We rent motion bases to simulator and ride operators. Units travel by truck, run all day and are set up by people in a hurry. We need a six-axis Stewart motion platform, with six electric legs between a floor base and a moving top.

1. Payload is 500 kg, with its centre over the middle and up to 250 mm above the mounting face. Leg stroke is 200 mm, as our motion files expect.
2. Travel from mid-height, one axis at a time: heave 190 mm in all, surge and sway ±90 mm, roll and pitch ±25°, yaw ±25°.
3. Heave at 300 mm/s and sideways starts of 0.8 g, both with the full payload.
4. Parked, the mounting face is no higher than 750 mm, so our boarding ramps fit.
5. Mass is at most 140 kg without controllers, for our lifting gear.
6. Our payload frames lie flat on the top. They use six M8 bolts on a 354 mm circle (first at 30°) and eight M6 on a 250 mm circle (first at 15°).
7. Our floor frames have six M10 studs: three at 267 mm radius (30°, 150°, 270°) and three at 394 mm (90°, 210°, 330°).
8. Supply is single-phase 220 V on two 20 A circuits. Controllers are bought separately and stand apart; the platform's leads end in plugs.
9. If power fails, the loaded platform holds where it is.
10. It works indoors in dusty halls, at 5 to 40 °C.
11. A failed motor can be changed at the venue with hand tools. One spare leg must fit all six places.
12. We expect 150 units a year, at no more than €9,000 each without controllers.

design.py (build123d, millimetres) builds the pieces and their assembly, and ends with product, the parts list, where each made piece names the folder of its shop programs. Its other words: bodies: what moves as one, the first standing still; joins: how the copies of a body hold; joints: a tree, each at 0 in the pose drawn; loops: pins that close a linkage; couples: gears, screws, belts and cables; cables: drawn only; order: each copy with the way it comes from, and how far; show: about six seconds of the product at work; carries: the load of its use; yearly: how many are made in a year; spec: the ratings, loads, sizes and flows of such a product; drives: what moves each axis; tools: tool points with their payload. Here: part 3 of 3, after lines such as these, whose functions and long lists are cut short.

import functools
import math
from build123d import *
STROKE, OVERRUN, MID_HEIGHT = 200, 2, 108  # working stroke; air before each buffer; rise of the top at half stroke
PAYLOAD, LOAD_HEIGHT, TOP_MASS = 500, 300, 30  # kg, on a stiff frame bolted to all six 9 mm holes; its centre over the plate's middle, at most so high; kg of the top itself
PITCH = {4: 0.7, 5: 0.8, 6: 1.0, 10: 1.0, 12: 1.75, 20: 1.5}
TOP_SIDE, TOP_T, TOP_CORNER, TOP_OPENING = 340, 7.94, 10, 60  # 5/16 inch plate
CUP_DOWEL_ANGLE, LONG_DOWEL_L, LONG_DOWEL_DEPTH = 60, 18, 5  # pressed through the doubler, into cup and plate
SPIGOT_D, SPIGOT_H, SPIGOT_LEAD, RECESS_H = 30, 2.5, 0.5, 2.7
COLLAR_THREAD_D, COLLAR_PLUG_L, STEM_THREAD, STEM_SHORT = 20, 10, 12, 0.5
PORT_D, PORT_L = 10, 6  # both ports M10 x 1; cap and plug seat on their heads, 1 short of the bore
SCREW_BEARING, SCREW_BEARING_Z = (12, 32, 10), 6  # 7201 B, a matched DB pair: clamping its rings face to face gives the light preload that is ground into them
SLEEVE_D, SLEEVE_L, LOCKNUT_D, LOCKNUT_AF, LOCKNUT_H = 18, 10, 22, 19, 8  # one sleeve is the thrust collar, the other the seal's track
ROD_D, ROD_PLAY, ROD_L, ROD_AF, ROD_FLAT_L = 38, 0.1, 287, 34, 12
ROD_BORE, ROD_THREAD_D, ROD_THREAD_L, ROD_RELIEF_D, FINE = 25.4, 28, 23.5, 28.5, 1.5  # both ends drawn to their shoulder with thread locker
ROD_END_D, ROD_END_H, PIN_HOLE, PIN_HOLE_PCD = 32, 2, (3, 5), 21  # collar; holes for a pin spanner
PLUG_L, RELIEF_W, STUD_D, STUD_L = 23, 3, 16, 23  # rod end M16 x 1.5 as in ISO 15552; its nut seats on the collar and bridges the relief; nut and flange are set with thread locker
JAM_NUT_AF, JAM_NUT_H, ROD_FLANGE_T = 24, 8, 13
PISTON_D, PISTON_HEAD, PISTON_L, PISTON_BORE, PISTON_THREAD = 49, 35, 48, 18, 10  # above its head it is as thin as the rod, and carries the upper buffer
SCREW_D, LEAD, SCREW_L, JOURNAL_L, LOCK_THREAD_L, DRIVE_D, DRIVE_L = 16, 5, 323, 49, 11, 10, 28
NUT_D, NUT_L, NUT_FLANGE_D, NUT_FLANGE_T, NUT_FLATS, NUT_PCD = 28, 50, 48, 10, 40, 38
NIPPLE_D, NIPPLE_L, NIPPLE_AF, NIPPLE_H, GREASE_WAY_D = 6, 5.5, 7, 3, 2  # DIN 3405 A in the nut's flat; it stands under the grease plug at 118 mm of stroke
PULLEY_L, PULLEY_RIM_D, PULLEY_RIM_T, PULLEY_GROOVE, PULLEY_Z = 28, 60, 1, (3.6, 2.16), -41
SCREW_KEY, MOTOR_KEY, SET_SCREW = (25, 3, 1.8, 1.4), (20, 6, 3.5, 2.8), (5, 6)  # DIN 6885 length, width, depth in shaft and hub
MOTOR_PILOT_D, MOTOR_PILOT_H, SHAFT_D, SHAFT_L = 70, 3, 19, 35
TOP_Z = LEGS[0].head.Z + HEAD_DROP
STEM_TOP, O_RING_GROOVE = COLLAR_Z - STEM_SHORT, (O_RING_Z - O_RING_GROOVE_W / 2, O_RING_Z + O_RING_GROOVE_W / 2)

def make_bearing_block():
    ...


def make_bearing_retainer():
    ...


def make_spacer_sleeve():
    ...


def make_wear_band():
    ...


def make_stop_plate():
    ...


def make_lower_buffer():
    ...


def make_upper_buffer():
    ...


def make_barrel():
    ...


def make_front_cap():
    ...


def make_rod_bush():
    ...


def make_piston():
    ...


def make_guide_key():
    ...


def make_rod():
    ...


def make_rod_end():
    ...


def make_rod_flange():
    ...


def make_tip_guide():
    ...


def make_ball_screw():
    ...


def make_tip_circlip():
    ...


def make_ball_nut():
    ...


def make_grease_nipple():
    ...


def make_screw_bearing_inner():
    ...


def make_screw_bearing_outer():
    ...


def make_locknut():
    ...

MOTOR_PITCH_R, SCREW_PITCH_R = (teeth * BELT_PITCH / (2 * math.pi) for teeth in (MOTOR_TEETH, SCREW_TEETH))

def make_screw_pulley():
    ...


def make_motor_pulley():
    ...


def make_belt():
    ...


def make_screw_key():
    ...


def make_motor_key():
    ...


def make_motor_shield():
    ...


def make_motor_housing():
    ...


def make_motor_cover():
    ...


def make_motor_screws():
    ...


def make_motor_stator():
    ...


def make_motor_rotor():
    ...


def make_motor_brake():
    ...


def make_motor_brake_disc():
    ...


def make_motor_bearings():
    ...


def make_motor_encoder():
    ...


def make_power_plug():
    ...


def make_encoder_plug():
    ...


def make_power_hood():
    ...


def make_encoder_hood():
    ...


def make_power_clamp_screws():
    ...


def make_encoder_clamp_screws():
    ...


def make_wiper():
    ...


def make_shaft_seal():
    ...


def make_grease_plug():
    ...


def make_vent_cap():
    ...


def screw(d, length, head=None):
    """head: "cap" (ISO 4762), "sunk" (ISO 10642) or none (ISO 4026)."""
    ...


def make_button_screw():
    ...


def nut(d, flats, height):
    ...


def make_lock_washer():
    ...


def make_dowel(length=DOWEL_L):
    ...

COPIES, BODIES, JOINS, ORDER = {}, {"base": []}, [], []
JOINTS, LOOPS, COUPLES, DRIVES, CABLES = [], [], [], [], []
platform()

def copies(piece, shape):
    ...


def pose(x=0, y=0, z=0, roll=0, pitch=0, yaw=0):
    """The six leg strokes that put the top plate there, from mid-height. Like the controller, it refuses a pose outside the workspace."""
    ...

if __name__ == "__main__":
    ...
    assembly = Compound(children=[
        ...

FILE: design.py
        *copies("Bearing block", make_bearing_block()),  # Bearing block
        *copies("Bearing retainer", make_bearing_retainer()),  # Bearing retainer
        *copies("Screw bearing inner", make_screw_bearing_inner()),  # Screw bearing inner
        *copies("Screw bearing outer", make_screw_bearing_outer()),  # Screw bearing outer
        *copies("Shaft seal", make_shaft_seal()),  # Shaft seal
        *copies("Spacer sleeve", make_spacer_sleeve()),  # Spacer sleeve
        *copies("Locknut", make_locknut()),  # Locknut
        *copies("Ball screw", make_ball_screw()),  # Ball screw
        *copies("Ball nut", make_ball_nut()),  # Ball nut
        *copies("Grease nipple", make_grease_nipple()),  # Grease nipple
        *copies("Stop plate", make_stop_plate()),  # Stop plate
        *copies("Tip guide", make_tip_guide()),  # Tip guide
        *copies("Tip circlip", make_tip_circlip()),  # Tip circlip
        *copies("Piston", make_piston()),  # Piston
        *copies("Wear band", make_wear_band()),  # Wear band
        *copies("Guide key", make_guide_key()),  # Guide key
        *copies("Rod", make_rod()),  # Rod
        *copies("Rod end", make_rod_end()),  # Rod end
        *copies("Jam nut", nut(STUD_D, JAM_NUT_AF, JAM_NUT_H)),  # Jam nut
        *copies("Rod flange", make_rod_flange()),  # Rod flange
        *copies("Barrel", make_barrel()),  # Barrel
        *copies("Lower buffer", make_lower_buffer()),  # Lower buffer
        *copies("Upper buffer", make_upper_buffer()),  # Upper buffer
        *copies("Rod bush", make_rod_bush()),  # Rod bush
        *copies("Wiper", make_wiper()),  # Wiper
        *copies("Front cap", make_front_cap()),  # Front cap
        *copies("Vent cap", make_vent_cap()),  # Vent cap
        *copies("Grease plug", make_grease_plug()),  # Grease plug
        *copies("Motor shield", make_motor_shield()),  # Motor shield
        *copies("Motor housing", make_motor_housing()),  # Motor housing
        *copies("Motor cover", make_motor_cover()),  # Motor cover
        *copies("Motor stator", make_motor_stator()),  # Motor stator
        *copies("Motor rotor", make_motor_rotor()),  # Motor rotor
        *copies("Motor brake", make_motor_brake()),  # Motor brake
        *copies("Motor brake disc", make_motor_brake_disc()),  # Motor brake disc
        *copies("Motor bearings", make_motor_bearings()),  # Motor bearings
        *copies("Motor encoder", make_motor_encoder()),  # Motor encoder
        *copies("Motor screws", make_motor_screws()),  # Motor screws
        *copies("Power plug", make_power_plug()),  # Power plug
        *copies("Power hood", make_power_hood()),  # Power hood
        *copies("Power clamp screws", make_power_clamp_screws()),  # Power clamp screws
        *copies("Encoder plug", make_encoder_plug()),  # Encoder plug

        *copies("Encoder hood", make_encoder_hood()),  # Encoder hood
        *copies("Encoder clamp screws", make_encoder_clamp_screws()),  # Encoder clamp screws
        *copies("Screw pulley", make_screw_pulley()),  # Screw pulley
        *copies("Motor pulley", make_motor_pulley()),  # Motor pulley
        *copies("Screw key", make_screw_key()),  # Screw key
        *copies("Motor key", make_motor_key()),  # Motor key
        *copies("Belt", make_belt()),  # Belt
        *copies("Set screw", screw(*SET_SCREW)),  # Set screw
        *copies("Dowel", make_dowel()),  # Dowel
        *copies("Long dowel", make_dowel(LONG_DOWEL_L)),  # Long dowel
        *copies("Nut M6", nut(6, 10, 5.2)),  # Nut M6
        *copies("Screw M4x16", screw(4, 16, "cap")),  # Screw M4x16
        *copies("Screw M4x30", screw(4, 30, "cap")),  # Screw M4x30
        *copies("Screw M5x10", screw(5, 10, "cap")),  # Screw M5x10
        *copies("Screw M5x12", screw(5, 12, "cap")),  # Screw M5x12
        *copies("Screw M5x14", screw(5, 14, "cap")),  # Screw M5x14
        *copies("Screw M5x20", screw(5, 20, "cap")),  # Screw M5x20
        *copies("Lock washer", make_lock_washer()),  # Lock washer
        *copies("Screw M6x10", screw(6, 10, "cap")),  # Screw M6x10
        *copies("Screw M6x20", screw(6, 20, "cap")),  # Screw M6x20
        *copies("Screw M6x35", screw(6, 35, "cap")),  # Screw M6x35
        *copies("Screw M12x25", screw(12, 25, "cap")),  # Screw M12x25
        *copies("Button screw", make_button_screw()),  # Button screw
        *copies("Sunk screw M4x12", screw(4, 12, "sunk")),  # Sunk screw M4x12
        *copies("Sunk screw M6x16", screw(6, 16, "sunk")),  # Sunk screw M6x16
    ])


def made(piece, material, finish, **more):
    return {piece: {"folder": piece.lower().replace(" ", "_"), "material": material, "finish": finish, **more}}


def bought(piece, name, material, finish, grams, **more):
    return {piece: {"bought": name, "material": material, "finish": finish, "grams": grams, **more}}


def thread(male, d, pitch, start, end):
    return {"male": male, "d": d, "pitch": pitch, "from": [0, 0, start], "to": [0, 0, end]}


def grub_thread(bore, pitch_r):
    return [{"male": False, "d": SET_SCREW[0], "pitch": PITCH[5], "from": [0, bore / 2, PULLEY_L / 2], "to": [0, pitch_r - 3, PULLEY_L / 2]}]


MOTOR = "AC servo motor 80 frame, 220 V 750 W, 2.39 N m rated and 8.36 peak, 3000 rpm rated and 6000 at most, 4.8 A, 23-bit absolute encoder, spring-applied holding brake 3.2 N m, 24 V 10 W"
BALL_SCREW = f"ball screw and nut 16 x 5, ground, accuracy C5, thread {SCREW_L} long, ends machined, 13.5 kN dynamic, 4200 rpm at most"
POWER_CONNECTOR = "motor power and brake plug, 6 poles, 600 V 20 A, keyed and latched, with strain-relief hood"
ENCODER_CONNECTOR = "encoder plug, 9 poles, 250 V 3 A, keyed and latched, with strain-relief hood"
TAPER_BEARING = "taper roller bearing 32905, 25 x 42 x 12, 21 kN static"
LOWER_TAPER_BEARING = "taper roller bearing 32005, 25 x 47 x 15, 32.5 kN static"
THRUST_PAIR = "angular contact ball bearing 7201 B, 12 x 32 x 10, sold as a matched back-to-back pair (DB), faces ground for light preload"
BLACK, BLACK_ANODISED = "#17181b paint", "#1d1e21 anodised aluminium"

product = {
    "name": "Six-axis Stewart motion platform",
    "yearly": 150,
    "pieces": {
        **made("Base plate", "mild steel S235", BLACK),
        **made("Top plate", "structural steel S355", BLACK),
        **made("Pedestal", "mild steel S235", BLACK),
        **made("Foot flange", "steel C45", BLACK),
        **made("Doubler", "structural steel S355", BLACK),
        **made("Swivel cup", "steel C45", BLACK),
        **made("Swivel stem", "steel C45", "blackened steel", threads=[thread(False, COLLAR_THREAD_D, FINE, STEM_TOP - STEM_THREAD, STEM_TOP)]),
        **made("Swivel collar", "steel C45", "blackened steel", threads=[thread(True, COLLAR_THREAD_D, FINE, -COLLAR_PLUG_L, -RELIEF_W)]),
        **made("Yoke", "steel C45", BLACK),
        **made("Belt box", "aluminium 6061-T6", BLACK_ANODISED),
        **made("Belt cover", "aluminium 5052-H32", BLACK_ANODISED),
        **made("Motor plate", "aluminium 6061-T6", BLACK_ANODISED),
        **made("Bearing block", "aluminium 6061-T6", "aluminium"),
        **made("Bearing retainer", "steel C45", "blackened steel"),
        **made("Spacer sleeve", "steel C45", "bright steel"),
        **made("Stop plate", "steel C45", "blackened steel"),
        **made("Barrel", "aluminium 6063-T6", "#1f74c4 anodised aluminium"),
        **made("Front cap", "aluminium 6061-T6", BLACK_ANODISED),
        **made("Rod bush", "phosphor bronze", "bronze"),
        **made("Piston", "aluminium 6061-T6", "aluminium", threads=[thread(True, ROD_THREAD_D, FINE, PISTON_L + RELIEF_W, PISTON_L + PLUG_L)]),
        **made("Wear band", "acetal (POM)", "white plastic"),
        **made("Guide key", "acetal (POM)", "white plastic"),
        **made("Tip guide", "acetal (POM)", "white plastic"),
        **made("Rod", "steel C45", "chrome", threads=[thread(False, ROD_THREAD_D, FINE, 0, ROD_THREAD_L), thread(False, ROD_THREAD_D, FINE, ROD_L - ROD_THREAD_L, ROD_L)]),
        **made("Rod end", "steel C45", "blackened steel", threads=[thread(True, ROD_THREAD_D, FINE, -PLUG_L, -RELIEF_W), thread(True, STUD_D, FINE, ROD_END_H + RELIEF_W, ROD_END_H + STUD_L)]),
        **made("Rod flange", "steel C45", "blackened steel", threads=[thread(False, STUD_D, FINE, 0, ROD_FLANGE_T + SPIGOT_H)]),
        **made("Lower buffer", "TPU", "black rubber"),
        **made("Upper buffer", "TPU", "black rubber"),
        **bought("Weld bead", "MAG filler wire ISO 14341 G3Si1, laid as a 5 mm fillet", "steel", BLACK, 25),
        **bought("Cross", "cardan cross 16 x 46, case-hardened and ground", "case-hardened steel", "blackened steel", 60),
        **bought("Needle cup", "needle bearing cup 9 x 16 x 9 with lip seal, full complement, 7.3 kN static", "bearing steel", "dark grey steel", 10),
        **bought("Circlip", "bore circlip DIN 472 16 x 1, groove 16.8 x 1.1", "spring steel", "blackened spring steel", 0.6),
        **bought("Swivel bearing inner", TAPER_BEARING, "bearing steel", "bright steel", 43),
        **bought("Swivel bearing outer", TAPER_BEARING, "bearing steel", "bright steel", 21),
        **bought("Lower swivel bearing inner", LOWER_TAPER_BEARING, "bearing steel", "bright steel", 74),
        **bought("Lower swivel bearing outer", LOWER_TAPER_BEARING, "bearing steel", "bright steel", 36),
        **bought("Shim", "support ring DIN 988 25 x 35 x 2, ground", "spring steel", "bright steel", 7),
        **bought("Shaft seal", "rotary shaft seal 18 x 30 x 7, type A, FKM", "rubber FKM", "black rubber", 5),
        **bought("Screw bearing inner", THRUST_PAIR, "bearing steel", "bright steel", 11),
        **bought("Screw bearing outer", THRUST_PAIR, "bearing steel", "bright steel", 26),
        **bought("Locknut", "ball screw locknut RN12, M12 x 1, with brass-padded grub screw", "steel", "blackened steel", 14, threads=[thread(False, SCREW_BEARING[0], 1, 0, LOCKNUT_H)]),
        **bought("Ball screw", BALL_SCREW, "bearing steel", "bright steel", 520, threads=[thread(True, SCREW_BEARING[0], 1, -JOURNAL_L, LOCK_THREAD_L - JOURNAL_L)]),
        **bought("Tip circlip", "shaft circlip DIN 471 10 x 1, groove 9.6 x 1.1", "spring steel", "blackened spring steel", 0.4),
        **bought("Ball nut", BALL_SCREW, "bearing steel", "grey steel", 220,
                 threads=[{"male": False, "d": NIPPLE_D, "pitch": PITCH[6], "from": [0, NUT_FLATS / 2, NUT_FLANGE_T / 2], "to": [0, NUT_FLATS / 2 - NIPPLE_L - 2, NUT_FLANGE_T / 2]}]),
        **bought("Grease nipple", "funnel-type grease nipple DIN 3405 A, M6 x 1", "steel", "zinc steel", 1.5, threads=[thread(True, NIPPLE_D, PITCH[6], 0, -NIPPLE_L)]),
        **bought("Screw pulley", "timing pulley HTD 5M, 36 teeth, 25 mm belt, two flanges, bore 10, keyway", "aluminium 6061", "aluminium", 168, threads=grub_thread(DRIVE_D, SCREW_PITCH_R)),
        **bought("Motor pulley", "timing pulley HTD 5M, 24 teeth, 25 mm belt, no flanges, bore 19, keyway", "aluminium 6061", "aluminium", 47, threads=grub_thread(SHAFT_D, MOTOR_PITCH_R)),
        **bought("Belt", "timing belt round-tooth 5 mm, 25 wide, endless, 320 long, 64 teeth", "rubber", "black rubber", 27, flexible=True),
        **bought("Screw key", "parallel key DIN6885 A 3 x 3 x 25, steel C45", "steel C45", "bright steel", 1.7),
        **bought("Motor key", "parallel key DIN6885 A 6 x 6 x 20, steel C45", "steel C45", "bright steel", 5.3),
        **bought("Motor shield", MOTOR, "aluminium", "aluminium", 190),
        **bought("Motor housing", MOTOR, "aluminium", BLACK, 560),
        **bought("Motor cover", MOTOR, "aluminium", BLACK, 110),
        **bought("Motor stator", MOTOR, "electrical steel and copper", "copper", 750),
        **bought("Motor rotor", MOTOR, "steel and magnets", "bright steel", 600),
        **bought("Motor brake", MOTOR, "steel and copper", "grey steel", 520),
        **bought("Motor brake disc", MOTOR, "steel with friction lining", "dark grey steel", 45),
        **bought("Motor bearings", MOTOR, "bearing steel", "bright steel", 150),
        **bought("Motor encoder", MOTOR, "FR4", "green plastic", 15),
        **bought("Motor screws", MOTOR, "steel", "zinc steel", 5),
        **bought("Power plug", POWER_CONNECTOR, "PA6", "white plastic", 3),
        **bought("Power hood", POWER_CONNECTOR, "PA6", "black plastic", 4),
        **bought("Power clamp screws", POWER_CONNECTOR, "steel", "zinc steel", 0.2),
        **bought("Encoder plug", ENCODER_CONNECTOR, "PA6", "white plastic", 5),
        **bought("Encoder hood", ENCODER_CONNECTOR, "PA6", "black plastic", 8),
        **bought("Encoder clamp screws", ENCODER_CONNECTOR, "steel", "zinc steel", 0.2),
        **bought("Wiper", "rod wiper seal DH 38 x 46 x 5 / 6.5, NBR 90 Shore A", "rubber NBR", "black rubber", 2.5),
        **bought("Vent cap", "screw-in breather cap M10 x 1, head 20", "PA6", "#e0c23a plastic", 1, threads=[thread(True, PORT_D, PITCH[10], 0, -PORT_L)]),
        **bought("Grease plug", "blanking plug M10 x 1 with collar, thread 6 long, hexagon socket 5", "steel", "blackened steel", 4, threads=[thread(True, PORT_D, PITCH[10], 0, -PORT_L)]),
        **bought("Lock washer", "spring lock washer M6, DIN 127 B, 6.1 x 11.8 x 1.6", "spring steel", "blackened spring steel", 0.8),
        "Jam nut": {"bought": "ISO4035 M16x1.5", "finish": "blackened steel"},
        "Nut M6": {"bought": "ISO4032 M6"},
        "Dowel": {"bought": "ISO2338 5x8"},
        "Long dowel": {"bought": "ISO2338 5x18"},
        "Set screw": {"bought": "ISO4026 M5x6", "finish": "blackened steel"},
        **{f"Screw {size}": {"bought": "ISO4762 " + size, "finish": "blackened steel"} for size in ("M4x16", "M4x30", "M5x10", "M5x12", "M5x14", "M5x20", "M6x10", "M6x35", "M12x25")},
        "Screw M6x20": {"bought": "ISO4762 M6x20", "finish": "zinc steel"},
        "Sunk screw M4x12": {"bought": "ISO10642 M4x12", "finish": "blackened steel"},
        "Sunk screw M6x16": {"bought": "ISO10642 M6x16", "finish": "blackened steel"},
        "Button screw": {"bought": "ISO7380 M4x8", "finish": "blackened steel"},
        "O-ring": {"bought": "ORING 60x1.5"},
    },
    "bodies": BODIES,
    "joins": JOINS,
    "joints": JOINTS,
    "loops": LOOPS,
    "couples": COUPLES,
    "drives": DRIVES,
    "tools": [{"on": "Top plate-1", "at": [0, 0, TOP_Z + TOP_T], "payload_kg": PAYLOAD}],
    # Electrics. Two three-axis controller boxes stand apart and are left out; each takes single-phase 220 V through its own switch and a 20 A breaker.
    #   Motor rail: each box rectifies to 310 V DC; one drive a leg gives 3 x 220 V, 4.8 A rated and 16.8 A at peak for 3 s, which warms the lead's cores by 17 K; then it derates, and trips on overload.
    #   Brake rail: 24 V, 2 A in each box; each drive has a brake output of 0.42 A, and opens its brake only while it holds position.
    #   Encoder rail: 5 V, 0.15 A from each drive, and a 3.6 V cell that keeps the count of turns.
    #   Motors 1 to 3 go to box 1 and motors 4 to 6 to box 2: U, V, W, earth and the brake pair through the power lead (4 x 0.5 + 2 x 0.2 mm2) and its 6-pole plug.
    #   Encoders 1 to 6 go to the same drives: 5 V, 0 V, data pair, cell pair and screen through the encoder lead and its 9-pole plug.
    #   Earth: each motor's case by its own core, and the base by a 2.5 mm2 wire from box 1 to the M6 earth screw.
    #   The stop button and every drive's fault contact lie in one normally closed 24 V loop through both boxes: all six drives ramp down together, and a safety relay then cuts them and the brake rail.
    #   Without power, or with its plug out, each motor's brake closes by its springs: 3.2 N m holds 6 kN on the leg, and no pose of the workspace asks over 3.9. Braking resistors take what the motors give back.
    #   The controller takes poses only, also when jogging, and tries each point of a path as pose() does. It works the true pose out from the six encoders too, and opens the stop loop 2 degrees, 5 mm or a tenth of the force past a limit.
    #   There is no fan or limit switch: the six legs are zeroed once, together and unloaded, on their lower buffers; without a valid zero a drive gives only 10 mm/s and a quarter of rated torque.
    #   Each drive slows its leg to rest at both ends of the stroke by its own absolute encoder, and takes the torque off 0.5 mm past them within 3 ms: before the buffer is reached.
    #   The cables from the boxes, which end at these plugs and at the earth screw, are left out with them
    "cables": CABLES,
    "order": ORDER,
    "show": [{"move": move, "seconds": 0.8} for move in (pose(), pose(z=8, roll=30), pose(x=-25, y=10, z=-13, pitch=30), pose(yaw=30), pose(x=100), pose(y=-100), pose(z=100), pose(z=-MID_HEIGHT))],
    "carries": [{"on": ["Top plate-1"], "newtons": round(PAYLOAD * 9.81)}],
    "spec": {"grams": 112000, "volts": 220, "watts": 6 * 750},
}
